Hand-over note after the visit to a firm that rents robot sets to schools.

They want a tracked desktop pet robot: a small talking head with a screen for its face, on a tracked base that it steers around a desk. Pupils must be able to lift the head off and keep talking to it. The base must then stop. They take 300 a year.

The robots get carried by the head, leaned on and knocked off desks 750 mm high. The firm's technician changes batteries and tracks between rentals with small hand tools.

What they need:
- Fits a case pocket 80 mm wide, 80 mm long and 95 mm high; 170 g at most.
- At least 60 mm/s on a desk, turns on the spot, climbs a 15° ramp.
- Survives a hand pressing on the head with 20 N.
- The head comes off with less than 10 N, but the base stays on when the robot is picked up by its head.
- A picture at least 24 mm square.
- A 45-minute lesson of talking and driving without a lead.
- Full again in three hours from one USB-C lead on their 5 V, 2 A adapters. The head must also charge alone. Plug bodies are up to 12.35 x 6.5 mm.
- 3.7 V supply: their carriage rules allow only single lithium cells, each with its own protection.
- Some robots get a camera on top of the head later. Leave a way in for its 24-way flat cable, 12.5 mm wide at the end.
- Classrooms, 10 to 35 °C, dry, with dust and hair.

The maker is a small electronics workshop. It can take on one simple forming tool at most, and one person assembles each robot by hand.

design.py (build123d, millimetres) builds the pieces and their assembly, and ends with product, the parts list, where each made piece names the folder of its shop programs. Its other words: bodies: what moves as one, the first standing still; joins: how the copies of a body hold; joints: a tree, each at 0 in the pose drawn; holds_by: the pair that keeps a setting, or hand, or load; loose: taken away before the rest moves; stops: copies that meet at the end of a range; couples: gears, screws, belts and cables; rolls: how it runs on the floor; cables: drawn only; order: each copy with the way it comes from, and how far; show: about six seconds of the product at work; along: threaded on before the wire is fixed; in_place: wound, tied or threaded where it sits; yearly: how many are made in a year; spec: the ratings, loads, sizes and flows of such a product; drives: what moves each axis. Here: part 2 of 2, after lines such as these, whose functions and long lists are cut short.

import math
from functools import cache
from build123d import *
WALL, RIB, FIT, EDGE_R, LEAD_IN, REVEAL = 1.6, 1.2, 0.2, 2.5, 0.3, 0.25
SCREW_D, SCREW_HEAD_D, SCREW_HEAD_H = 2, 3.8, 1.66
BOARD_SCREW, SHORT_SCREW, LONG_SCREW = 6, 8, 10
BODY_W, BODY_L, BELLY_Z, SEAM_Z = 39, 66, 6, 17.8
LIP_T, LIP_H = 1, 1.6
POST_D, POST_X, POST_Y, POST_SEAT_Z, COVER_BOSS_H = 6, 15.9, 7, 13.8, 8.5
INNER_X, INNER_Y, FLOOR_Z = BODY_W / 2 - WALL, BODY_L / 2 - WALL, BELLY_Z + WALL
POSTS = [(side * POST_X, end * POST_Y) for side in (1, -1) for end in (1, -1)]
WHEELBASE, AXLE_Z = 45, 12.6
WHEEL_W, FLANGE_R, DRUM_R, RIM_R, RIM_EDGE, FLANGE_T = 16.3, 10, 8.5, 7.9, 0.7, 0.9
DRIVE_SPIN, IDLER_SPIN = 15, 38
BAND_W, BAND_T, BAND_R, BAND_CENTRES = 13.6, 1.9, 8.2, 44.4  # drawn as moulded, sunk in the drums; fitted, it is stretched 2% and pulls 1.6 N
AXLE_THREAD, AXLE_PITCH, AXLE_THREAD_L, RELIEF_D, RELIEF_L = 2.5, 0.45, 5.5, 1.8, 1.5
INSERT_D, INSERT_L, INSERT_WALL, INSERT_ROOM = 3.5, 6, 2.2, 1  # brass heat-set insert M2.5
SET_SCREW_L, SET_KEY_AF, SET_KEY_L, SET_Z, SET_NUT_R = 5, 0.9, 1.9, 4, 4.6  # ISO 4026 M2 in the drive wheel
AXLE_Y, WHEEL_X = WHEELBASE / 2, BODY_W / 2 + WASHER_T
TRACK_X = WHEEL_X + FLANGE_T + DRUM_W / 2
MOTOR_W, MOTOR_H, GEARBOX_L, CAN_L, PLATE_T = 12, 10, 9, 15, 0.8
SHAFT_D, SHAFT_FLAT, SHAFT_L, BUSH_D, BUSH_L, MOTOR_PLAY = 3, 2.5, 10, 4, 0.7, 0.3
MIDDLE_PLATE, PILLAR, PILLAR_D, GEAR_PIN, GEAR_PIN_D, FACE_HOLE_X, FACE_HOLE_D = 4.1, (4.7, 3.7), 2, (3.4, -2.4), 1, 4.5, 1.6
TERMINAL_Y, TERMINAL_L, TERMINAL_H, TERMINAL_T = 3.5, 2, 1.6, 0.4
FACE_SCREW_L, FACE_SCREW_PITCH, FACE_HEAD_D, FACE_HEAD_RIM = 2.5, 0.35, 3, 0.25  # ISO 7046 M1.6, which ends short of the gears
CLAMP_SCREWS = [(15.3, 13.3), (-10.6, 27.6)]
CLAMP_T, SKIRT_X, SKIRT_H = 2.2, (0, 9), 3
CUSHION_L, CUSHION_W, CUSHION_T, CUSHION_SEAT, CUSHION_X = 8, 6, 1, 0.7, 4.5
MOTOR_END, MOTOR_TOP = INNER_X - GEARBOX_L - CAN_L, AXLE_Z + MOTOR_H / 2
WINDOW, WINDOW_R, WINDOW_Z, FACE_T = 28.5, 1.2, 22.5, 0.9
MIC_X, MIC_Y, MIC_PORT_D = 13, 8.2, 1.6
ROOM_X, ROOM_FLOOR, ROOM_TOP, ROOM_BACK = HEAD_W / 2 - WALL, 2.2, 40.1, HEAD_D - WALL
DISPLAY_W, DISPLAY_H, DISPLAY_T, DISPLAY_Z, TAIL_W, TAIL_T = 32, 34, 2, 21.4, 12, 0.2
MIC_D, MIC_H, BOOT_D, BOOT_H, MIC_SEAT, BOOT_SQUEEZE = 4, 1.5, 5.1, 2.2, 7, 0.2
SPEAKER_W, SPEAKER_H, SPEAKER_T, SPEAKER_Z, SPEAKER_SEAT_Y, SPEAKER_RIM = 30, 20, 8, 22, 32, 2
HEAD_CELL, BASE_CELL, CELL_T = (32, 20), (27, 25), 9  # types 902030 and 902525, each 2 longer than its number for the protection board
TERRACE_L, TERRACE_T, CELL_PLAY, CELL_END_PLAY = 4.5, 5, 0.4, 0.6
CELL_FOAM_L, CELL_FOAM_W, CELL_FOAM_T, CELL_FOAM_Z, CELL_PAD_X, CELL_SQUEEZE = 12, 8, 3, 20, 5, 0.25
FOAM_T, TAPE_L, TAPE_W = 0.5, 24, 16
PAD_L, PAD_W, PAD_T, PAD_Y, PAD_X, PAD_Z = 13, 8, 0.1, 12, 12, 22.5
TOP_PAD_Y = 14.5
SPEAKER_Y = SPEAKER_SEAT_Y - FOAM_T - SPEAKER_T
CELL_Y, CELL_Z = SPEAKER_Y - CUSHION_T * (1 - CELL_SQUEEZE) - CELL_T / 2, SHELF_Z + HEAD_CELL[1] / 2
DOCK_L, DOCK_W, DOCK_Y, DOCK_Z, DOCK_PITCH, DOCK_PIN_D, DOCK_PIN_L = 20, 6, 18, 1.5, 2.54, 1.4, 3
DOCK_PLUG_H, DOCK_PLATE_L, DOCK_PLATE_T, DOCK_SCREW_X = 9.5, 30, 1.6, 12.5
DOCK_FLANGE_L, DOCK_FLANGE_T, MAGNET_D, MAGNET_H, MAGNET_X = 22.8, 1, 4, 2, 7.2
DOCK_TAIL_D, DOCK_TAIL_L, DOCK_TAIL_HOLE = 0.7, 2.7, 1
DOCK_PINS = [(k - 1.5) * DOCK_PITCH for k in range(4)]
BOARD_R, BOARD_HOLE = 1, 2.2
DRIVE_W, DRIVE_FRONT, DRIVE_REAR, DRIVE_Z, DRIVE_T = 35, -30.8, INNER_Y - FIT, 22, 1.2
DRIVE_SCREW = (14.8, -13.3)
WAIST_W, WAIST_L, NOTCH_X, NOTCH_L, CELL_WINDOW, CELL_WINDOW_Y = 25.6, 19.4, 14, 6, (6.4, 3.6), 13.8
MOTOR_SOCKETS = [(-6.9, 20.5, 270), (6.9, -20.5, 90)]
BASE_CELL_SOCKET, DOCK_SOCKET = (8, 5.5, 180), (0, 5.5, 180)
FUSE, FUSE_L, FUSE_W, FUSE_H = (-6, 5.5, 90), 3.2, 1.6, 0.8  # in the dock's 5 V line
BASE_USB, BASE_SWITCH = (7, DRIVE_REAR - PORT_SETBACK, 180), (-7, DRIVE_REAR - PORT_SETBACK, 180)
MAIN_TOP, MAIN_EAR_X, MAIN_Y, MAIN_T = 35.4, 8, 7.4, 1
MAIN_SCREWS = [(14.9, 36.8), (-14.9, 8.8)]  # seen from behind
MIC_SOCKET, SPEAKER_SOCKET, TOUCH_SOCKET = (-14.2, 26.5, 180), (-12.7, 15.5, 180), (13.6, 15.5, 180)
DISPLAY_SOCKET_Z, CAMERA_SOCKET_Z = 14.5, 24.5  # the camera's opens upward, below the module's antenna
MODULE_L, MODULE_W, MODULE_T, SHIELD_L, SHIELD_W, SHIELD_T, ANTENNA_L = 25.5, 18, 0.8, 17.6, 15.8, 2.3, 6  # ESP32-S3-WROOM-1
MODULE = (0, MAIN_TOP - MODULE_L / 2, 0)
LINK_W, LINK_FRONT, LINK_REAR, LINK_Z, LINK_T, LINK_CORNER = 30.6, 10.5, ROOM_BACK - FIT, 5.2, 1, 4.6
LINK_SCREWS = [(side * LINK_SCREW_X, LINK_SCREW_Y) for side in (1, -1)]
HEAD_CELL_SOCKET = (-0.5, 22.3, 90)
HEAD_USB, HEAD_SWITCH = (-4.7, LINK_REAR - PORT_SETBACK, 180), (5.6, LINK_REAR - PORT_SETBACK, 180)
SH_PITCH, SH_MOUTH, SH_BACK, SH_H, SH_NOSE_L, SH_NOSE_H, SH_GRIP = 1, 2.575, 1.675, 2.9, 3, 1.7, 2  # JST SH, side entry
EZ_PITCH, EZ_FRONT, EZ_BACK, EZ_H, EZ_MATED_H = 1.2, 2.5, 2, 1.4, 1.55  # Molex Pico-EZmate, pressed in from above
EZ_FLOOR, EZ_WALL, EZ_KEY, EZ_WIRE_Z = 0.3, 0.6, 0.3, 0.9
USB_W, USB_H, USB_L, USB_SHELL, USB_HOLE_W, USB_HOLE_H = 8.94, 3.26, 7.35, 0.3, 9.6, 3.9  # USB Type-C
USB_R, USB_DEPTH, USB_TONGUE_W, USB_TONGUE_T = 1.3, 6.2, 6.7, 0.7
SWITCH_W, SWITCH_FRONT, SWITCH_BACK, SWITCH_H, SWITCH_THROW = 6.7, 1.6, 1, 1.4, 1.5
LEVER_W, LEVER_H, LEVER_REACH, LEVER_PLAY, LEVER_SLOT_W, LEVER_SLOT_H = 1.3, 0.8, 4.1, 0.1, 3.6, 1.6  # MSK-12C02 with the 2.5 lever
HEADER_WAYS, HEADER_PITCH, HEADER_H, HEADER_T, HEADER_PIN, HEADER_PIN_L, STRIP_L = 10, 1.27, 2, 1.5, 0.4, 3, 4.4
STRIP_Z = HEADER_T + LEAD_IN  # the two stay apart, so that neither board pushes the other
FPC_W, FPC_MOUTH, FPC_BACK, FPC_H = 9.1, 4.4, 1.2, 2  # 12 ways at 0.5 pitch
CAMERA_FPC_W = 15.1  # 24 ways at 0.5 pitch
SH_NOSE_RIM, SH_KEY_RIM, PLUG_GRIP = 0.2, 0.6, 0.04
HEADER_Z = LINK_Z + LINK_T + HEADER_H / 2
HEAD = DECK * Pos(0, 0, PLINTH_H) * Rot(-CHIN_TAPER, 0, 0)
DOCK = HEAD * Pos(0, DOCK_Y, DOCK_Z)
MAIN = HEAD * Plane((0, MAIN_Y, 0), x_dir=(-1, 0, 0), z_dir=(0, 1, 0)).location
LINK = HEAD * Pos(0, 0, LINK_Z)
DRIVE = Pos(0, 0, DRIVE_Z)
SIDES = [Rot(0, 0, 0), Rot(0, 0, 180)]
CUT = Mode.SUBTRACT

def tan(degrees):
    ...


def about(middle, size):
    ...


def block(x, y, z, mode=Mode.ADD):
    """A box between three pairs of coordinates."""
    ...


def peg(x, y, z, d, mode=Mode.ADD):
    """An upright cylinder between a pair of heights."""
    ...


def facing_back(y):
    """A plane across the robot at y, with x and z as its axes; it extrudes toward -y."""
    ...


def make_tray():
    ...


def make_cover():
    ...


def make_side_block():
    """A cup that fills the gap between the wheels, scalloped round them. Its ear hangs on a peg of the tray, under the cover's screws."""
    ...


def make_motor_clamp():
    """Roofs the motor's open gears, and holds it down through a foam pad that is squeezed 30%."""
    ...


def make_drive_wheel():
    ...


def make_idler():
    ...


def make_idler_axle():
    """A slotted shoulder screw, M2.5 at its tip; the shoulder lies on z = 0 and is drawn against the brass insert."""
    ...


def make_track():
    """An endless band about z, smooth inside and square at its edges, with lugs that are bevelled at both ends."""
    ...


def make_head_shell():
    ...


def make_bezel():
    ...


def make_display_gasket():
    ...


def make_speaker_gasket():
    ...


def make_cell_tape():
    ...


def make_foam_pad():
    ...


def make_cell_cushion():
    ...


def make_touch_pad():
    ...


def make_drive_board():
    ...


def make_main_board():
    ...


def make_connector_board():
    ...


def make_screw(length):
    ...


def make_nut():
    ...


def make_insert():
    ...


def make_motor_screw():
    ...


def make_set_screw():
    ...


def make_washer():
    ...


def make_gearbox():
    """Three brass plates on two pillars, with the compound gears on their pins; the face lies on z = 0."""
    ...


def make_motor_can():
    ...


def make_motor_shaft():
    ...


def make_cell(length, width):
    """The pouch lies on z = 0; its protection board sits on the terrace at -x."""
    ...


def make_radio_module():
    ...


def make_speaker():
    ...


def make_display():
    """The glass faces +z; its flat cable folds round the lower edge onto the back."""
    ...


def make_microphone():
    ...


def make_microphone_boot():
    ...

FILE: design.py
def dock_seats(way):
    for side in (1, -1):
        peg(side * MAGNET_X, 0, (0, way * MAGNET_H), MAGNET_D, CUT)
    for x in DOCK_PINS:
        peg(x, 0, (0, way * DOCK_PIN_L), DOCK_PIN_D, CUT)
        peg(x, 0, (0, way * (DOCK_PIN_L + DOCK_TAIL_L)), DOCK_TAIL_D, CUT)


@cache
def make_base_dock():
    """The half with the spring pins, on its mounting plate; the two halves meet on z = 0."""
    with BuildPart() as half:
        with BuildSketch():
            SlotOverall(DOCK_L, DOCK_W)
        extrude(amount=-DOCK_PLUG_H)
        chamfer(half.edges().group_by(Axis.Z)[-1], LEAD_IN)
        with BuildSketch(Plane.XY.offset(-DOCK_PLUG_H)):
            SlotOverall(DOCK_PLATE_L, DOCK_W)
            with GridLocations(2 * DOCK_SCREW_X, 1, 2, 1):
                Circle(BOARD_HOLE / 2, mode=CUT)
        extrude(amount=-DOCK_PLATE_T)
        dock_seats(-1)
    return half.part


@cache
def make_head_dock():
    """The half with the flat contacts; its flange is trapped just above the head's floor, and its tails are soldered by hand from the board's top."""
    with BuildPart() as half:
        with BuildSketch():
            SlotOverall(DOCK_L, DOCK_W)
        extrude(amount=LINK_Z - DOCK_Z)
        block(about(0, DOCK_FLANGE_L), about(0, DOCK_W), (ROOM_FLOOR - DOCK_Z, ROOM_FLOOR - DOCK_Z + DOCK_FLANGE_T))
        dock_seats(1)
    return half.part


@cache
def make_dock_magnet():
    with BuildPart() as magnet:
        peg(0, 0, (0, MAGNET_H), MAGNET_D)
    return magnet.part


@cache
def make_dock_contact():
    with BuildPart() as contact:
        peg(0, 0, (0, DOCK_PIN_L), DOCK_PIN_D)
        chamfer(contact.edges().sort_by(Axis.Z)[0], LEAD_IN)
        peg(0, 0, (DOCK_PIN_L, DOCK_PIN_L + DOCK_TAIL_L), DOCK_TAIL_D)
    return contact.part


def plug_nose(ways, mode):
    """The plug's nose, with the key that lets it in one way up only."""
    reach = (-SH_MOUTH, SH_NOSE_L - SH_MOUTH)
    block(about(0, ways * SH_PITCH + 2 * SH_NOSE_RIM), reach, about(SH_H / 2, SH_NOSE_H + PLUG_GRIP * (mode == Mode.ADD)), mode)
    block(about(0, ways * SH_PITCH + 2 * SH_KEY_RIM), reach, (SH_H / 2, (SH_H + SH_NOSE_H) / 2), mode)


@cache
def make_socket(ways):
    with BuildPart() as socket:
        block(about(0, (ways + 2) * SH_PITCH), (-SH_MOUTH, SH_BACK), (0, SH_H))
        plug_nose(ways, CUT)
    return socket.part


@cache
def make_plug(ways):
    with BuildPart() as plug:
        block(about(0, (ways + 2) * SH_PITCH), (-SH_MOUTH - SH_GRIP, -SH_MOUTH), about(SH_H / 2, SH_H - 2 * FIT))
        plug_nose(ways, Mode.ADD)
    return plug.part


def flat_plug(ways, top, mode):
    """The plug's body, and the narrower neck that keys it, where its wires leave."""
    neck = ways * EZ_PITCH
    block(about(0, neck + 2 * EZ_KEY + PLUG_GRIP * (mode == Mode.ADD)), (EZ_WALL - EZ_FRONT, EZ_BACK - EZ_WALL), (EZ_FLOOR, top), mode)
    block(about(0, neck), (-EZ_FRONT, 0), (EZ_FLOOR, top), mode)


@cache
def make_flat_socket(ways):
    with BuildPart() as socket:
        block(about(0, ways * EZ_PITCH + 2 * (EZ_KEY + EZ_WALL)), (-EZ_FRONT, EZ_BACK), (0, EZ_H))
        flat_plug(ways, EZ_H, CUT)
    return socket.part


@cache
def make_flat_plug(ways):
    with BuildPart() as plug:
        flat_plug(ways, EZ_MATED_H, Mode.ADD)
    return plug.part


@cache
def make_usb_socket():
    with BuildPart() as usb:
        with BuildSketch(facing_back(USB_L / 2)):
            with Locations((0, USB_H / 2)):
                RectangleRounded(USB_W, USB_H, USB_R)
        extrude(amount=USB_L)
        with BuildSketch(facing_back(-USB_L / 2)):
            with Locations((0, USB_H / 2)):
                RectangleRounded(USB_W - 2 * USB_SHELL, USB_H - 2 * USB_SHELL, USB_R - USB_SHELL)
                Rectangle(USB_TONGUE_W, USB_TONGUE_T, mode=CUT)
        extrude(amount=-USB_DEPTH, mode=CUT)
    return usb.part


@cache
def make_switch():
    with BuildPart() as switch:
        block(about(0, SWITCH_W), (-SWITCH_FRONT, SWITCH_BACK), (0, SWITCH_H))
        block(about(0, 2 * LEVER_W + SWITCH_THROW), about(0, LEVER_W + LEVER_PLAY), about(SWITCH_H / 2, LEVER_H + LEVER_PLAY), CUT)
        block(about(0, LEVER_W + SWITCH_THROW), (-SWITCH_FRONT, 0), about(SWITCH_H / 2, LEVER_H + LEVER_PLAY), CUT)
    return switch.part


@cache
def make_switch_lever():
    with BuildPart() as lever:
        block(about(0, 2 * LEVER_W), about(0, LEVER_W), about(SWITCH_H / 2, LEVER_H))
        block(about(0, LEVER_W), (-LEVER_REACH, 0), about(SWITCH_H / 2, LEVER_H))
    return lever.part


def header_pins(mode):
    with GridLocations(HEADER_PITCH, 1, HEADER_WAYS, 1):
        block(about(0, HEADER_PIN), about(0, HEADER_PIN + PLUG_GRIP * (mode == Mode.ADD)), (HEADER_T, (STRIP_Z if mode == CUT else HEADER_T) + HEADER_PIN_L), mode)


@cache
def make_pin_header():
    with BuildPart() as header:
        block(about(0, HEADER_WAYS * HEADER_PITCH), about(0, HEADER_H), (0, HEADER_T))
        header_pins(Mode.ADD)
    return header.part


@cache
def make_socket_strip():
    with BuildPart() as strip:
        block(about(0, HEADER_WAYS * HEADER_PITCH), about(0, HEADER_H), (STRIP_Z, STRIP_Z + STRIP_L))
        header_pins(CUT)
    return strip.part


@cache
def make_flat_cable_socket(width):
    with BuildPart() as socket:
        block(about(0, width), (-FPC_MOUTH, FPC_BACK), (0, FPC_H))
        block(about(0, width - 2 * RIB), (-FPC_MOUTH, LIP_T - FPC_MOUTH), about(FPC_H / 2, 2 * TAIL_T), CUT)
    return socket.part


@cache
def make_fuse():
    with BuildPart() as fuse:
        block(about(0, FUSE_L), about(0, FUSE_W), (0, FUSE_H))
    return fuse.part


# ================================================================ Places

def outward(x, y, spin=0):
    """On a left axle, with z pointing out of the robot."""
    return Plane((x, y, AXLE_Z), x_dir=(0, 1, 0), z_dir=(1, 0, 0)).location * Rot(0, 0, spin)


def on_board(board, thickness, spot):
    x, y, turn = spot
    return board * Pos(x, y, thickness) * Rot(0, 0, turn)


def in_head(x, y, z, way):
    """Upright in the head, with z pointing forward (-1) or back (1)."""
    return HEAD * Pos(x, y, z) * Rot(-90 * way, 0, 0)


TWO_WAY = [*(on_board(DRIVE, DRIVE_T, s) for s in MOTOR_SOCKETS), on_board(MAIN, MAIN_T, SPEAKER_SOCKET), on_board(MAIN, MAIN_T, MIC_SOCKET)]
THREE_WAY = on_board(MAIN, MAIN_T, TOUCH_SOCKET)
CELL_SOCKETS = [on_board(DRIVE, DRIVE_T, BASE_CELL_SOCKET), on_board(LINK, LINK_T, HEAD_CELL_SOCKET)]
FOUR_WAY = on_board(DRIVE, DRIVE_T, DOCK_SOCKET)
SWITCHES = [on_board(DRIVE, DRIVE_T, BASE_SWITCH), on_board(LINK, LINK_T, HEAD_SWITCH)]
HEADER = MAIN * Pos(0, HEADER_Z, MAIN_T)
SET_SCREWS = [side * outward(WHEEL_X, AXLE_Y, DRIVE_SPIN) * Pos(0, 0, SET_Z) * Rot(-90, 0, 0) for side in SIDES]
MICROPHONE = HEAD * Pos(MIC_X, MIC_Y, ROOM_TOP - BOOT_H)
DOCK_FACES = [DOCK * Rot(180, 0, 0), DOCK]


# ================================================================ Wires

def point(place, x, y, z):
    return (place * Pos(x, y, z)).position


def way(place, x, y, z):
    return list(point(place, x, y, z) - place.position)


def pole(socket, ways, k):
    """Where wire k leaves its plug, in the product's coordinates."""
    return point(socket, (k - (ways - 1) / 2) * SH_PITCH, -SH_MOUTH - SH_GRIP, SH_H / 2)


def flat_pole(socket, ways, k):
    return point(socket, (k - (ways - 1) / 2) * EZ_PITCH, -EZ_FRONT, EZ_WIRE_Z)


def wire(body, d, colour, place, start, *corners):
    """A wire from start along straight runs, given in the frame of place, with bends of a little over three diameters."""
    line = [start, *(point(place, *c) for c in corners)]
    runs = [(b - a).normalized() for a, b in zip(line, line[1:])]
    through = [(line[0], runs[0])]
    for corner, before, after in zip(line[1:], runs, runs[1:]):
        setback = 3.3 * d * tan(before.get_angle(after) / 2)
        through += [(corner - before * setback, before), (corner + after * setback, after)]
    through.append((line[-1], runs[-1]))
    return {"d": d, "finish": f"{colour} plastic", "through": [[body, list(p), list(v)] for p, v in through]}


def wires():
    power, signal, fine, ground = 0.7, 0.6, 0.5, Location()
    plug_z, flat_z, under_board, riser_x = DRIVE_Z + DRIVE_T + SH_H / 2, DRIVE_Z + DRIVE_T + EZ_WIRE_Z, 18.4, 16
    terminal_x = MOTOR_END - TERMINAL_L + power
    for side, socket in zip(SIDES, TWO_WAY):
        for k, colour in enumerate(("red", "black")):
            y, terminal_y = MOTOR_SOCKETS[0][1] + (0.5 - k) * SH_PITCH, AXLE_Y + (1 - 2 * k) * TERMINAL_Y
            yield wire("base", power, colour, side, pole(socket, 2, k), (-riser_x, y, plug_z), (-riser_x, y, under_board),
                       (terminal_x, terminal_y, under_board), (terminal_x, terminal_y, AXLE_Z + TERMINAL_H / 2))
    # Each cell's lead is 50 long: the base's lies in a loop over its cell, the head's under its cell, which is plugged in before it goes into the cradle
    over_cell, under_cell, turn_x, turn_y, exit_z = 19.4, 9.3, -4, -2, 18.5
    for k, colour in enumerate(("red", "black", "yellow")):
        off, terrace = (1 - k) * EZ_PITCH, (BASE_CELL[0] - TERRACE_L) / 2
        x = BASE_CELL_SOCKET[0] + off
        loop = [(x, CELL_WINDOW_Y), (x, turn_y - off), (turn_x - off, turn_y - off), (turn_x - off, terrace)]
        yield wire("base", power, colour, ground, flat_pole(CELL_SOCKETS[0], 3, k), (x, CELL_WINDOW_Y, flat_z), *((*xy, over_cell) for xy in loop),
                   (*loop[-1], FLOOR_Z + FOAM_T + (CELL_T + TERRACE_T) / 2))
        y, off = HEAD_CELL_SOCKET[1] - off, (1 - k) * 0.75
        front, terrace = 12.5 + off, (TERRACE_L - HEAD_CELL[0]) / 2 + off
        loop = [(6.4, y), (11 - off, y), (11 - off, front), (off - 10, front)]
        yield wire("head", power, colour, HEAD, flat_pole(CELL_SOCKETS[1], 3, k), (3.2, y, LINK_Z + LINK_T + EZ_WIRE_Z), *((*xy, under_cell) for xy in loop),
                   (terrace, front, exit_z), (terrace, CELL_Y - TERRACE_T / 2, exit_z))
    # The dock's lead is 80 long and lies in an S under the roof, so that it is plugged in with the cover lying beside the tray
    plate, fold_y, under_dock, under_roof = -DOCK_PLUG_H - DOCK_PLATE_T / 2, 21, 30.4, 35.1
    for k, colour in enumerate(("red", "green", "blue", "black")):
        x = DOCK_SOCKET[0] + (1.5 - k) * EZ_PITCH
        bend, end = (tuple(point(DOCK, -DOCK_PINS[k], y, plate)) for y in (-DOCK_W, -DOCK_W / 2))
        fold = [(11, flat_z), (fold_y, 25.8), (fold_y, under_dock), (-fold_y, under_dock), (-fold_y, under_roof)]
        yield wire("base", power, colour, ground, flat_pole(FOUR_WAY, 4, k), *((x, y, z) for y, z in fold), bend, end)
    # The head's leads lie in loops, so that the main board can be plugged 20 in front of the shell
    plug_y, behind_module, before_cell, above_cell, above_board = MAIN_Y + MAIN_T + SH_H / 2, 11.9, 12.9, 34.4, 36.2
    for k, colour in enumerate(("red", "black")):
        off = (k - 0.5) * SH_PITCH
        x, past_socket, tab = off - SPEAKER_SOCKET[0], 10.3 + off, (6 + off, SPEAKER_Y + SPEAKER_RIM)
        loop = [(past_socket, plug_y), (past_socket, 15.5 + off), (off - 9, 15.5 + off), (off - 9, 21 - off), (tab[0], 21 - off), tab]
        yield wire("head", signal, colour, HEAD, pole(TWO_WAY[2], 2, k), (x, plug_y, 21), (past_socket, plug_y, 24.2), *((*xy, above_cell) for xy in loop), (*tab, SPEAKER_Z + SPEAKER_H / 2))
        x, tab = off - MIC_SOCKET[0], (MIC_X - off, MIC_Y - 1)
        loop = [(10.3 - off, 22 + off), (10.3 - off, 12), tab]
        yield wire("head", fine, colour, HEAD, pole(TWO_WAY[3], 2, k), (x, plug_y, above_cell), (x, 22 + off, above_cell), *((*xy, above_board) for xy in loop), (*tab, ROOM_TOP - BOOT_H))
    side_x, top_z, joint_y, joint_z = ROOM_X - PAD_T - fine / 2, ROOM_TOP - PAD_T - fine / 2, PAD_Y + PAD_L / 2, PAD_Z + 2.4
    left, middle, right = (k * SH_PITCH - TOUCH_SOCKET[0] for k in (-1, 0, 1))
    touch = {left: [(left, before_cell, 28.3), (2, before_cell, 28.3), (2, before_cell, joint_z), (-side_x, before_cell, joint_z), (-side_x, joint_y, joint_z)],
             middle: [(middle, behind_module, 28), (8.4, behind_module, 28), (8.4, behind_module, 35), (8.4, TOP_PAD_Y + 1, top_z), (PAD_X, TOP_PAD_Y + 4, top_z)],
             right: [(right, behind_module, 26.6), (side_x, behind_module, 26.6), (side_x, joint_y, joint_z)]}
    for k, (x, corners) in enumerate(touch.items()):
        yield wire("head", fine, "yellow", HEAD, pole(THREE_WAY, 3, k), (x, plug_y, 21), (x, behind_module, 24), *corners)
    back, low, mouth = FACE_T + FOAM_T + DISPLAY_T + TAIL_T, DISPLAY_Z - DISPLAY_H / 2 + LIP_T, DISPLAY_SOCKET_Z - FPC_MOUTH
    slot = MAIN_Y - FPC_H / 2
    fold = [(back, 20), ((back + slot) / 2, 20), ((back + slot) / 2, mouth - 2), (slot, mouth - 2), (slot, mouth + LIP_T)]
    yield wire("head", TAIL_T, "orange", HEAD, point(HEAD, 0, back, low), *((0, y, z) for y, z in fold))


if __name__ == "__main__":
    assembly = Compound(children=[
        Location() * make_tray(),  # Tray-1
        Location() * make_cover(),  # Cover-1
        *[side * Pos(BODY_W / 2, 0, SEAM_Z) * make_side_block() for side in SIDES],  # Side block
        *[Pos(x, y, POST_SEAT_Z) * Rot(180, 0, 0) * make_screw(LONG_SCREW) for x, y in POSTS],  # Cover screw
        *[side * outward(INNER_X, AXLE_Y) * make_motor_can() for side in SIDES],  # Motor
        *[side * outward(INNER_X, AXLE_Y) * make_gearbox() for side in SIDES],  # Gearbox
        *[side * outward(INNER_X, AXLE_Y, DRIVE_SPIN) * make_motor_shaft() for side in SIDES],  # Motor shaft
        *[side * outward(BODY_W / 2, AXLE_Y + y) * make_motor_screw() for side in SIDES for y in (FACE_HOLE_X, -FACE_HOLE_X)],  # Motor screw
        *[side * Pos(0, 0, MOTOR_TOP) * make_motor_clamp() for side in SIDES],  # Motor clamp
        *[side * Pos(x, y, MOTOR_TOP + CLAMP_T) * make_screw(SHORT_SCREW) for side in SIDES for x, y in CLAMP_SCREWS],  # Screw
        *[side * outward(WHEEL_X, AXLE_Y, DRIVE_SPIN) * make_drive_wheel() for side in SIDES],  # Drive wheel
        *[side * outward(WHEEL_X, -AXLE_Y, IDLER_SPIN) * make_idler() for side in SIDES],  # Idler
        *[side * outward(BODY_W / 2, -AXLE_Y) * make_idler_axle() for side in SIDES],  # Idler axle
        *[side * outward(BODY_W / 2, -AXLE_Y) * make_washer() for side in SIDES],  # Washer
        *[side * outward(BODY_W / 2, -AXLE_Y) * make_insert() for side in SIDES],  # Insert
        *[place * Pos(0, 0, SET_NUT_R) * Rot(0, 180, 0) * make_nut() for place in SET_SCREWS],  # Nut
        *[place * Pos(0, 0, SHAFT_FLAT - SHAFT_D / 2 + SET_SCREW_L) * make_set_screw() for place in SET_SCREWS],  # Set screw
        *[side * Pos(CUSHION_X, AXLE_Y, MOTOR_TOP + CUSHION_SEAT - CUSHION_T) * make_foam_pad() for side in SIDES],  # Foam pad
        *[Pos(x, 0, 0) * outward(0, 0) * make_track() for x in (TRACK_X, -TRACK_X)],  # Track
        Pos(0, 0, FLOOR_Z) * Rot(0, 0, -90) * make_cell_tape(),  # Cell tape-1
        Pos(0, 0, FLOOR_Z + FOAM_T) * Rot(0, 0, -90) * make_cell(*BASE_CELL),  # Cell-1
        DRIVE * make_drive_board(),  # Drive board-1
        on_board(DRIVE, DRIVE_T, FUSE) * make_fuse(),  # Fuse-1
        *[side * Pos(*DRIVE_SCREW, DRIVE_Z + DRIVE_T) * make_screw(SHORT_SCREW) for side in SIDES],  # Screw
        DOCK * make_base_dock(),  # Base dock-1
        *[DOCK * Pos(x, 0, -DOCK_PLUG_H - DOCK_PLATE_T) * Rot(180, 0, 0) * make_screw(SHORT_SCREW) for x in (DOCK_SCREW_X, -DOCK_SCREW_X)],  # Screw
        DOCK * make_head_dock(),  # Head dock-1
        *[face * Pos(x, 0, 0) * make_dock_magnet() for face in DOCK_FACES for x in (MAGNET_X, -MAGNET_X)],  # Dock magnet
        *[face * Pos(x, 0, 0) * make_dock_contact() for face in DOCK_FACES for x in DOCK_PINS],  # Dock contact
        HEAD * make_head_shell(),  # Head shell-1
        HEAD * make_bezel(),  # Bezel-1
        in_head(0, FACE_T + FOAM_T, DISPLAY_Z, -1) * make_display_gasket(),  # Display gasket-1
        in_head(0, FACE_T + FOAM_T, DISPLAY_Z, -1) * make_display(),  # Display-1
        MAIN * make_main_board(),  # Main board-1
        *[MAIN * Pos(x, z, 0) * Rot(180, 0, 0) * make_screw(SHORT_SCREW) for x, z in MAIN_SCREWS],  # Screw
        on_board(MAIN, MAIN_T, MODULE) * make_radio_module(),  # Radio module-1
        LINK * make_connector_board(),  # Connector board-1
        *[LINK * Pos(x, y, 0) * Rot(180, 0, 0) * make_screw(BOARD_SCREW) for x, y in LINK_SCREWS],  # Board screw
        HEADER * make_pin_header(),  # Pin header-1
        HEADER * make_socket_strip(),  # Socket strip-1
        MAIN * Pos(0, DISPLAY_SOCKET_Z, 0) * Rot(0, 180, 0) * make_flat_cable_socket(FPC_W),  # Display socket-1
        MAIN * Pos(0, CAMERA_SOCKET_Z, 0) * Rot(180, 0, 0) * make_flat_cable_socket(CAMERA_FPC_W),  # Camera socket-1
        in_head(0, SPEAKER_SEAT_Y, SPEAKER_Z, -1) * make_speaker_gasket(),  # Speaker gasket-1
        in_head(0, SPEAKER_Y, SPEAKER_Z, 1) * make_speaker(),  # Speaker-1
        *[in_head(x, SPEAKER_Y, CELL_FOAM_Z, -1) * make_foam_pad() for x in (CELL_PAD_X, -CELL_PAD_X)],  # Foam pad
        in_head(0, CELL_Y + CELL_T / 2, CELL_Z, -1) * make_cell(*HEAD_CELL),  # Head cell-1
        MAIN * Pos(0, CELL_FOAM_Z, MAIN_T + MODULE_T + SHIELD_T) * make_cell_cushion(),  # Cell cushion-1
        MICROPHONE * make_microphone(),  # Microphone-1
        MICROPHONE * make_microphone_boot(),  # Microphone boot-1
        *[HEAD * Pos(side * ROOM_X, PAD_Y + PAD_L / 2, PAD_Z) * Rot(0, -90 * side, 0) * make_touch_pad() for side in (1, -1)],  # Touch pad
        HEAD * Pos(PAD_X, TOP_PAD_Y + PAD_L / 2, ROOM_TOP - PAD_T) * make_touch_pad(),  # Touch pad-3
        *[place * make_usb_socket() for place in (on_board(DRIVE, DRIVE_T, BASE_USB), on_board(LINK, LINK_T, HEAD_USB))],  # USB socket
        *[place * make_switch() for place in SWITCHES],  # Power switch
        *[place * Pos(SWITCH_THROW / 2, 0, 0) * make_switch_lever() for place in SWITCHES],  # Switch lever
        *[place * make_socket(2) for place in TWO_WAY],  # Two way socket
        *[place * make_plug(2) for place in TWO_WAY],  # Two way plug
        THREE_WAY * make_socket(3),  # Three way socket-1
        THREE_WAY * make_plug(3),  # Three way plug-1
        *[place * make_flat_socket(3) for place in CELL_SOCKETS],  # Cell socket
        *[place * make_flat_plug(3) for place in CELL_SOCKETS],  # Cell plug
        FOUR_WAY * make_flat_socket(4),  # Four way socket-1
        FOUR_WAY * make_flat_plug(4),  # Four way plug-1
    ])


# ================================================================ Product

def copies(name, *numbers):
    return [f"{name}-{n}" for n in numbers]


def put(names, direction, travel):
    return {"put": [names] if isinstance(names, str) else names, "from": list(direction), "travel": travel}


def printed(folder):
    return {"folder": folder, "material": "ABS", "finish": "white plastic"}


def bought(name, finish, material, grams):
    return {"bought": name, "finish": finish, "material": material, "grams": grams}


UP, DOWN = (0, 0, 1), (0, 0, -1)
HEAD_UP, HEAD_DOWN, HEAD_FRONT, HEAD_BACK = way(HEAD, 0, 0, 1), way(HEAD, 0, 0, -1), way(HEAD, 0, -1, 0), way(HEAD, 0, 1, 0)
GEARMOTOR = "N20 gear motor 3 to 6 V, 150:1, 80 rpm and 0.09 N m at 0.45 A stall on 3.7 V"
CONNECTOR = "magnetic connector, 4 spring contacts at 2.54 pitch, 2 A, 5 N"
SLIDE_SWITCH = "slide switch MSK-12C02, SPDT with detent, side lever 2.5 long, 12 V 0.05 A"
BASE_DOCK = ["Base dock-1", *copies("Dock magnet", 1, 2), *copies("Dock contact", 1, 2, 3, 4)]
DOCK_TAILS = copies("Dock contact", 5, 6, 7, 8)
HEAD_DOCK = ["Head dock-1", *copies("Dock magnet", 3, 4), *DOCK_TAILS]
ON_DRIVE_BOARD = [*copies("Two way socket", 1, 2), "Cell socket-1", "Four way socket-1", "Fuse-1", "USB socket-1", "Power switch-1"]
ON_CONNECTOR_BOARD = ["Cell socket-2", "Socket strip-1", "USB socket-2", "Power switch-2"]
ON_MAIN_BOARD = ["Radio module-1", *copies("Two way socket", 3, 4), "Three way socket-1", "Pin header-1"]
PLUGS = {**{f"Two way plug-{k + 1}": place for k, place in enumerate(TWO_WAY)}, "Three way plug-1": THREE_WAY}
FLAT_PLUGS = [*copies("Cell plug", 1, 2), "Four way plug-1"]
DRIVES = [("left", 1, 1), ("right", 2, -1)]


def plug_in(*names):
    return [put(name, way(PLUGS[name], 0, -1, 0), SH_NOSE_L + FIT) for name in names]


def drive_to(distance, seconds):
    turn = round(math.degrees(distance / (DRUM_R + BAND_T / 2)))
    return {"move": {"roll": distance, "left track": turn, "right track": turn}, "seconds": seconds}


def running_gear(n, side):
    out, back = (side, 0, 0), (-side, 0, 0)
    return [
        put(f"Insert-{n}", out, 8),
        put([f"Gearbox-{n}", f"Motor-{n}", f"Motor shaft-{n}"], UP, 25),
        put(copies("Motor screw", 2 * n - 1, 2 * n), out, 12),
        {"group": f"clamp {n}", "steps": [{"put": [f"Motor clamp-{n}"]}, put(f"Foam pad-{n}", DOWN, 6)]},
        put(f"@clamp {n}", UP, 15),
        put(copies("Screw", 2 * n - 1, 2 * n), UP, 15),
        {"group": f"wheel {n}", "steps": [{"put": [f"Drive wheel-{n}"]}, put(f"Nut-{n}", back, 8)]},
        put(f"@wheel {n}", out, 12),
        put(f"Set screw-{n}", way(SET_SCREWS[n - 1], 0, 0, 1), 12),
        {"group": f"idler {n}", "steps": [{"put": [f"Idler axle-{n}"]}, put(f"Idler-{n}", back, 25), put(f"Washer-{n}", back, 12)]},
        put(f"@idler {n}", out, 25),
        put(f"Side block-{n}", UP, 20),
    ]


product = {
    "name": "ESP-tracked desktop pet robot",
    "yearly": 300,
    "pieces": {
        "Tray": printed("tray"),
        "Cover": printed("cover"),
        "Side block": printed("side_block"),
        "Motor clamp": printed("motor_clamp"),
        "Drive wheel": printed("drive_wheel"),
        "Idler": printed("idler"),
        "Head shell": printed("head_shell"),
        "Bezel": printed("bezel"),
        "Track": {"folder": "track", "material": "silicone", "finish": "black rubber"},
        "Idler axle": {"folder": "idler_axle", "material": "free-cutting steel 11SMnPb30", "finish": "nickel",
                       "threads": [{"male": True, "d": AXLE_THREAD, "pitch": AXLE_PITCH, "from": [0, 0, -RELIEF_L], "to": [0, 0, -AXLE_THREAD_L]}]},
        "Display gasket": {"folder": "display_gasket", "material": "foam", "finish": "black rubber"},
        "Speaker gasket": {"folder": "speaker_gasket", "material": "foam", "finish": "black rubber"},
        "Cell tape": {"folder": "cell_tape", "material": "foam", "finish": "black rubber"},
        "Foam pad": {"folder": "foam_pad", "material": "foam", "finish": "black rubber"},
        "Cell cushion": {"folder": "cell_cushion", "material": "foam", "finish": "black rubber"},
        "Touch pad": {"folder": "touch_pad", "material": "copper", "finish": "copper"},
        "Drive board": {"folder": "drive_board", "material": "FR4", "finish": "green plastic"},
        "Main board": {"folder": "main_board", "material": "FR4", "finish": "green plastic"},
        "Connector board": {"folder": "connector_board", "material": "FR4", "finish": "green plastic"},
        "Motor": bought(GEARMOTOR, "zinc steel", "steel", 6),
        "Gearbox": {**bought(GEARMOTOR, "brass", "brass", 3),
                    "threads": [{"male": False, "d": FACE_HOLE_D, "pitch": FACE_SCREW_PITCH, "from": [x, 0, 0], "to": [x, 0, -PLATE_T]} for x in (FACE_HOLE_X, -FACE_HOLE_X)]},
        "Motor shaft": bought(GEARMOTOR, "steel", "steel", 1),
        **{name: bought(f"LiPo pouch cell {kind}, 3.7 V 500 mAh, with protection circuit, NTC thermistor and 50 mm lead", "aluminium", "lithium polymer", 10)
           for name, kind in (("Cell", 902525), ("Head cell", 902030))},
        "Radio module": bought("ESP32-S3-WROOM-1 module, 8 MB RAM, 3.3 V", "nickel", "FR4", 3),
        "Display": bought("1.54 inch IPS display module, 240 x 240, ST7789, 3.3 V 0.15 W", "#060607 plastic", "glass", 4.5),

        "Speaker": bought("boxed speaker 30 x 20 x 8, 4 ohm 3 W", "black plastic", "ABS", 5),
        "Microphone": bought("electret microphone capsule 4 x 1.5, 2 V", "aluminium", "aluminium", 0.1),
        "Microphone boot": bought("silicone boot for a 4 mm capsule", "black rubber", "silicone", 0.03),
        "Base dock": bought(CONNECTOR, "black plastic", "PA6", 1.5),
        "Head dock": bought(CONNECTOR, "black plastic", "PA6", 0.6),
        "Dock magnet": bought(CONNECTOR, "nickel", "neodymium magnet", 0.19),
        "Dock contact": bought(CONNECTOR, "gold", "brass", 0.04),
        "USB socket": bought("USB-C receptacle, 16 pins, 5 V 3 A", "nickel", "stainless steel", 0.6),
        "Power switch": bought(SLIDE_SWITCH, "nickel", "steel", 0.1),
        "Switch lever": bought(SLIDE_SWITCH, "black plastic", "PA6", 0.01),
        "Pin header": bought(f"pin header 1 x {HEADER_WAYS}, 1.27 pitch, 1 A a pin", "black plastic", "PA6", 0.1),
        "Socket strip": bought(f"right-angle socket strip 1 x {HEADER_WAYS}, 1.27 pitch, 1 A a pin", "black plastic", "PA6", 0.2),
        "Display socket": bought("FPC socket with latch, 12 ways, 0.5 pitch", "#d8cfb8 plastic", "PA6", 0.15),
        "Camera socket": bought("FPC socket with latch, 24 ways, 0.5 pitch", "#d8cfb8 plastic", "PA6", 0.25),
        "Fuse": bought("resettable fuse, size 1206, 1 A hold, 6 V", "black plastic", "FR4", 0.01),
        **{f"{word} way {part}": bought(f"JST SH {part}, {ways} ways, 1 A", finish, "PA6", 0.03 * ways)
           for word, ways in (("Two", 2), ("Three", 3)) for part, finish in (("socket", "#d8cfb8 plastic"), ("plug", "white plastic"))},
        **{f"{name} {part}": bought(f"Molex Pico-EZmate {part}, {ways} ways, 2 A", "black plastic", "PA6", 0.01 * ways)
           for name, ways in (("Cell", 3), ("Four way", 4)) for part in ("socket", "plug")},
        "Screw": {"bought": f"TAPPING {SCREW_D}x{SHORT_SCREW}"},
        "Cover screw": {"bought": f"TAPPING {SCREW_D}x{LONG_SCREW}"},
        "Board screw": {"bought": f"TAPPING {SCREW_D}x{BOARD_SCREW}"},
        "Motor screw": {**bought(f"countersunk screw, cross recess, ISO 7046 M{FACE_HOLE_D} x {FACE_SCREW_L}", "zinc steel", "steel", 0.05),
                        "threads": [{"male": True, "d": FACE_HOLE_D, "pitch": FACE_SCREW_PITCH, "from": [0, 0, -1], "to": [0, 0, -FACE_SCREW_L]}]},
        "Insert": {"bought": f"INSERT M{AXLE_THREAD}x{INSERT_L}"},
        "Nut": {"bought": f"ISO4032 M{SCREW_D}"},
        "Set screw": {"bought": f"ISO4026 M{SCREW_D}x{SET_SCREW_L}"},
        "Washer": bought("nylon washer M3.5, 3.7 x 8 x 0.5", "white plastic", "PA6", 0.02),
    },
    "bodies": {
        "base": ["Tray-1"],
        **{f"{name} drive wheel": [f"Drive wheel-{n}", f"Motor shaft-{n}", f"Nut-{n}", f"Set screw-{n}"] for name, n, _ in DRIVES},
        **{f"{name} idler": [f"Idler-{n}"] for name, n, _ in DRIVES},
        "head": ["Head shell-1", "Bezel-1", "Display-1", "Display gasket-1", "Display socket-1", "Camera socket-1", "Main board-1", "Connector board-1", "Speaker-1", "Speaker gasket-1",
                 "Head cell-1", "Cell cushion-1", *copies("Foam pad", 3, 4), "Microphone-1", "Microphone boot-1", *copies("Touch pad", 1, 2, 3), *copies("Screw", 9, 10),
                 *copies("Board screw", 1, 2), *HEAD_DOCK, *ON_CONNECTOR_BOARD, *ON_MAIN_BOARD, *copies("Two way plug", 3, 4), "Three way plug-1", "Cell plug-2"],
        "base switch": ["Switch lever-1"],
        "head switch": ["Switch lever-2"],
    },
    "joins": [
        # All glue is the adhesive that tapes, gaskets and pads carry; the gaskets seal by it, and are not squeezed
        *[[f"Foam pad-{n}", f"Motor clamp-{n}", "glue"] for n in (1, 2)],
        ["Cell-1", "Cell tape-1", "glue"], ["Cell tape-1", "Tray-1", "glue"],
        # The head's cell isn't stuck to anything: it lies in its cradle between foam that is squeezed 25%, and slides out when the main board is off
        *[[pad, "Speaker-1", "glue"] for pad in copies("Foam pad", 3, 4)], ["Cell cushion-1", "Radio module-1", "glue"],
        ["Speaker-1", "Speaker gasket-1", "glue"], ["Speaker gasket-1", "Head shell-1", "glue"],
        ["Display-1", "Display gasket-1", "glue"], ["Display gasket-1", "Bezel-1", "glue"],
        *[[pad, "Head shell-1", "glue"] for pad in copies("Touch pad", 1, 2, 3)],
        ["Microphone-1", "Microphone boot-1", "press"], ["Microphone boot-1", "Head shell-1", "press"],
        ["Bezel-1", "Head shell-1", "snap"],
        *[[insert, "Tray-1", "press"] for insert in copies("Insert", 1, 2)],  # pressed in hot
        *[[part, "Drive board-1", "solder"] for part in ON_DRIVE_BOARD],
        *[[part, "Connector board-1", "solder"] for part in (*ON_CONNECTOR_BOARD, *DOCK_TAILS)],
        *[[part, "Main board-1", "solder"] for part in (*ON_MAIN_BOARD, "Display socket-1", "Camera socket-1")],
        # Header and plugs hold by their contact springs and detents, and pull out by hand
        ["Pin header-1", "Socket strip-1", "press"],
        *[[plug, plug.replace("plug", "socket"), "press"] for plug in (*PLUGS, *FLAT_PLUGS)],
    ],
    "joints": [
        *[{"name": f"{name} track", "type": "hinge", "on": "base", "moves": f"{name} drive wheel", "at": [side * TRACK_X, side * AXLE_Y, AXLE_Z], "axis": [1, 0, 0]} for name, _, side in DRIVES],
        *[{"name": f"{name} idler", "type": "hinge", "on": "base", "moves": f"{name} idler", "at": [side * TRACK_X, -side * AXLE_Y, AXLE_Z], "axis": [1, 0, 0]} for name, _, side in DRIVES],
        # The head doesn't only lie there: the dock's magnets hold it with 5 N, and it lifts right off
        {"name": "dock", "type": "slide", "on": "base", "moves": "head", "at": list(DOCK.position), "axis": HEAD_UP, "range": [0, 25], "loose": True},
        *[{"name": f"{unit} switch", "type": "slide", "on": unit, "moves": f"{unit} switch", "at": list(place.position), "axis": [1, 0, 0], "range": [0, SWITCH_THROW],
           "holds_by": [f"Switch lever-{n}", f"Power switch-{n}"]} for n, unit, place in zip((1, 2), ("base", "head"), SWITCHES)],
    ],
    "stops": [{"joint": f"{unit} switch", "at": end, "between": [f"Switch lever-{n}", f"Power switch-{n}"]} for n, unit in ((1, "base"), (2, "head")) for end in (0, SWITCH_THROW)],
    "couples": [{"follows": f"{name} idler", "drive": f"{name} track", "between": [f"Idler-{n}", f"Drive wheel-{n}"], "belt": f"Track-{n}"} for name, n, _ in DRIVES],
    "drives": [{"joint": f"{name} track", "by": [f"Motor-{n}", f"Motor shaft-{n}"], "rated": 0.02, "peak": 0.09, "speed": 480} for name, n, _ in DRIVES],
    "rolls": {"along": [0, -1, 0], "wheels": []},
    # Supply rails
    #   5 V, from a 2 A adapter at either USB-C socket. The base's also reaches the head through a 1 A resettable fuse, Four way plug-1 and the dock (red wire; black is ground).
    #     In each unit it feeds a TP4056 charger, 255 mA, and through a diode the load; a MOSFET then parts the cell from the load, so that the charge ends. A red LED shows charging.
    #   Base 3.7 V (4.2 on USB), 0.4 A running, 1.2 A at most: from Cell-1 by Cell plug-1 (plus, minus, thermistor; 2 A), a 1.5 A fuse, and Q1 and Q2, which Power switch-1 opens. It feeds motor driver and lights.
    #   Base 3.3 V, 0.15 A: a 0.6 A AP2112K on the drive board, for the ESP32-C3, whose radio stays off.
    #   Head 3.7 V (4.2 on USB), 0.45 A in talk, 1 A at most (amplifier 0.5, light 0.04, 3.3 V rail 0.45): from Head cell-1 by Cell plug-2 (2 A), a 1.5 A fuse,
    #     the connector board's Q1, which Power switch-2 opens, and two pins of the header (2 A; three for ground).
    #   Head 3.3 V, 0.45 A at most: a 0.6 A AP2112K on the main board, for the ESP32-S3, display, motion sensor and the codec's logic.
    #   Head 2.8 V analogue, 0.02 A: a regulator of its own, for the codec and, through an RC filter, the microphone. 2.8 V and 1.2 V wait at the socket of the optional camera.
    # Loads and inputs
    #   Motor-1, Motor-2: 0.45 A at stall, each on a bridge of the drive board's DRV8833, which limits it to 0.51 A and brakes it, by a 28 AWG pair and a 1 A plug (Two way plug-1, -2).
    #     They run open loop, with no encoder. Power switch-1 cuts both; so does a silent serial line when the head is lifted off.
    #   Commands: the head's UART through the dock, then the green and blue wires of Four way plug-1. Each line has an ESD diode, 1 kilohm and a clamp diode at both ends.
    #   USB data, for programming: each socket's pair crosses a TPD2EUSB30 TVS array within 3 mm of its pins, before it reaches the controller.
    #   Speaker: PAM8302A, 0.6 A at its peak, by Two way plug-3. Microphone: ES8311, by Two way plug-4. Touch pads: three touch inputs, by Three way plug-1.
    #   Cells: each controller reads its supply through a divider.
    #   Display: SPI and a MOSFET for its backlight, by its 12-way flat cable.
    "cables": list(wires()),
    "order": [
        {"put": ["Tray-1"]},
        *running_gear(1, 1),
        *running_gear(2, -1),
        put("Cell tape-1", UP, 20),
        put("Cell-1", UP, 20),
        {"group": "drive board", "steps": [{"put": ["Drive board-1"]}, put(ON_DRIVE_BOARD[:-1], UP, 6), put(["Power switch-1", "Switch lever-1"], UP, 6)]},
        put("@drive board", UP, 15),
        put(copies("Screw", 5, 6), UP, 12),
        {"group": "cover", "steps": [{"put": ["Cover-1"]}, put(BASE_DOCK, HEAD_DOWN, 32), put(copies("Screw", 7, 8), HEAD_DOWN, 26)]},
        *plug_in("Two way plug-1", "Two way plug-2"),
        put(["Cell plug-1", "Four way plug-1"], UP, 6),
        put("@cover", UP, 20),
        put(copies("Cover screw", 1, 2, 3, 4), DOWN, 22),
        {"put": copies("Track", 1, 2), "in_place": "wound"},  # endless bands, stretched over the flanges by hand
        {"group": "head", "steps": [
            {"put": ["Head shell-1"]},
            *[{"put": [f"Touch pad-{n}"], "path": [way(HEAD, *off), way(HEAD, 0, -32, 0)]} for n, off in ((1, (-4, 0, 0)), (2, (4, 0, 0)), (3, (0, 0, -4)))],
            {"group": "microphone", "steps": [{"put": ["Microphone boot-1"]}, put("Microphone-1", HEAD_DOWN, 4)]},
            {"put": ["@microphone"], "path": [way(HEAD, 0, 0, -4), way(HEAD, 0, -15, 0)]},
            {"group": "speaker", "steps": [{"put": ["Speaker-1"]}, put("Speaker gasket-1", HEAD_BACK, 4), put(copies("Foam pad", 3, 4), HEAD_FRONT, 4)]},
            put("@speaker", HEAD_FRONT, 35),
            {"group": "connector board", "steps": [{"put": ["Connector board-1"]}, put(ON_CONNECTOR_BOARD[:-1], HEAD_UP, 6), put(["Power switch-2", "Switch lever-2"], HEAD_UP, 6),
                                                   put(HEAD_DOCK, HEAD_DOWN, 6)]},
            put("@connector board", HEAD_FRONT, 36),
            put(copies("Board screw", 1, 2), HEAD_DOWN, 14),
            {"put": ["Cell plug-2"], "path": [way(HEAD, 0, 0, 3), way(HEAD, 0, -25, 0)]},  # through the empty cradle
            put("Head cell-1", HEAD_FRONT, 22),
            {"group": "main board", "steps": [{"put": ["Main board-1"]}, put(ON_MAIN_BOARD, HEAD_BACK, 6), put(["Display socket-1", "Camera socket-1"], HEAD_FRONT, 6), put("Cell cushion-1", HEAD_BACK, 4),
                                              *plug_in("Two way plug-3", "Two way plug-4", "Three way plug-1")]},
            put("@main board", HEAD_FRONT, 15),
            put(copies("Screw", 9, 10), HEAD_FRONT, 14),
            {"group": "face", "steps": [{"put": ["Bezel-1"]}, put("Display gasket-1", HEAD_BACK, 18), put("Display-1", HEAD_BACK, 18)]},
            put("@face", HEAD_FRONT, 18),
        ]},
        put("@head", HEAD_UP, 10),
    ],
    "show": [{"light": True, "seconds": 0.5}, drive_to(80, 1.6), drive_to(-30, 2.2), drive_to(0, 0.6),
             {"move": {"dock": 20}, "seconds": 0.6}, {"move": {"dock": 0}, "seconds": 0.6}],
    "spec": {"grams": 147, "volts": 3.7, "size": [72.6, 69.8, 87.0]},
}
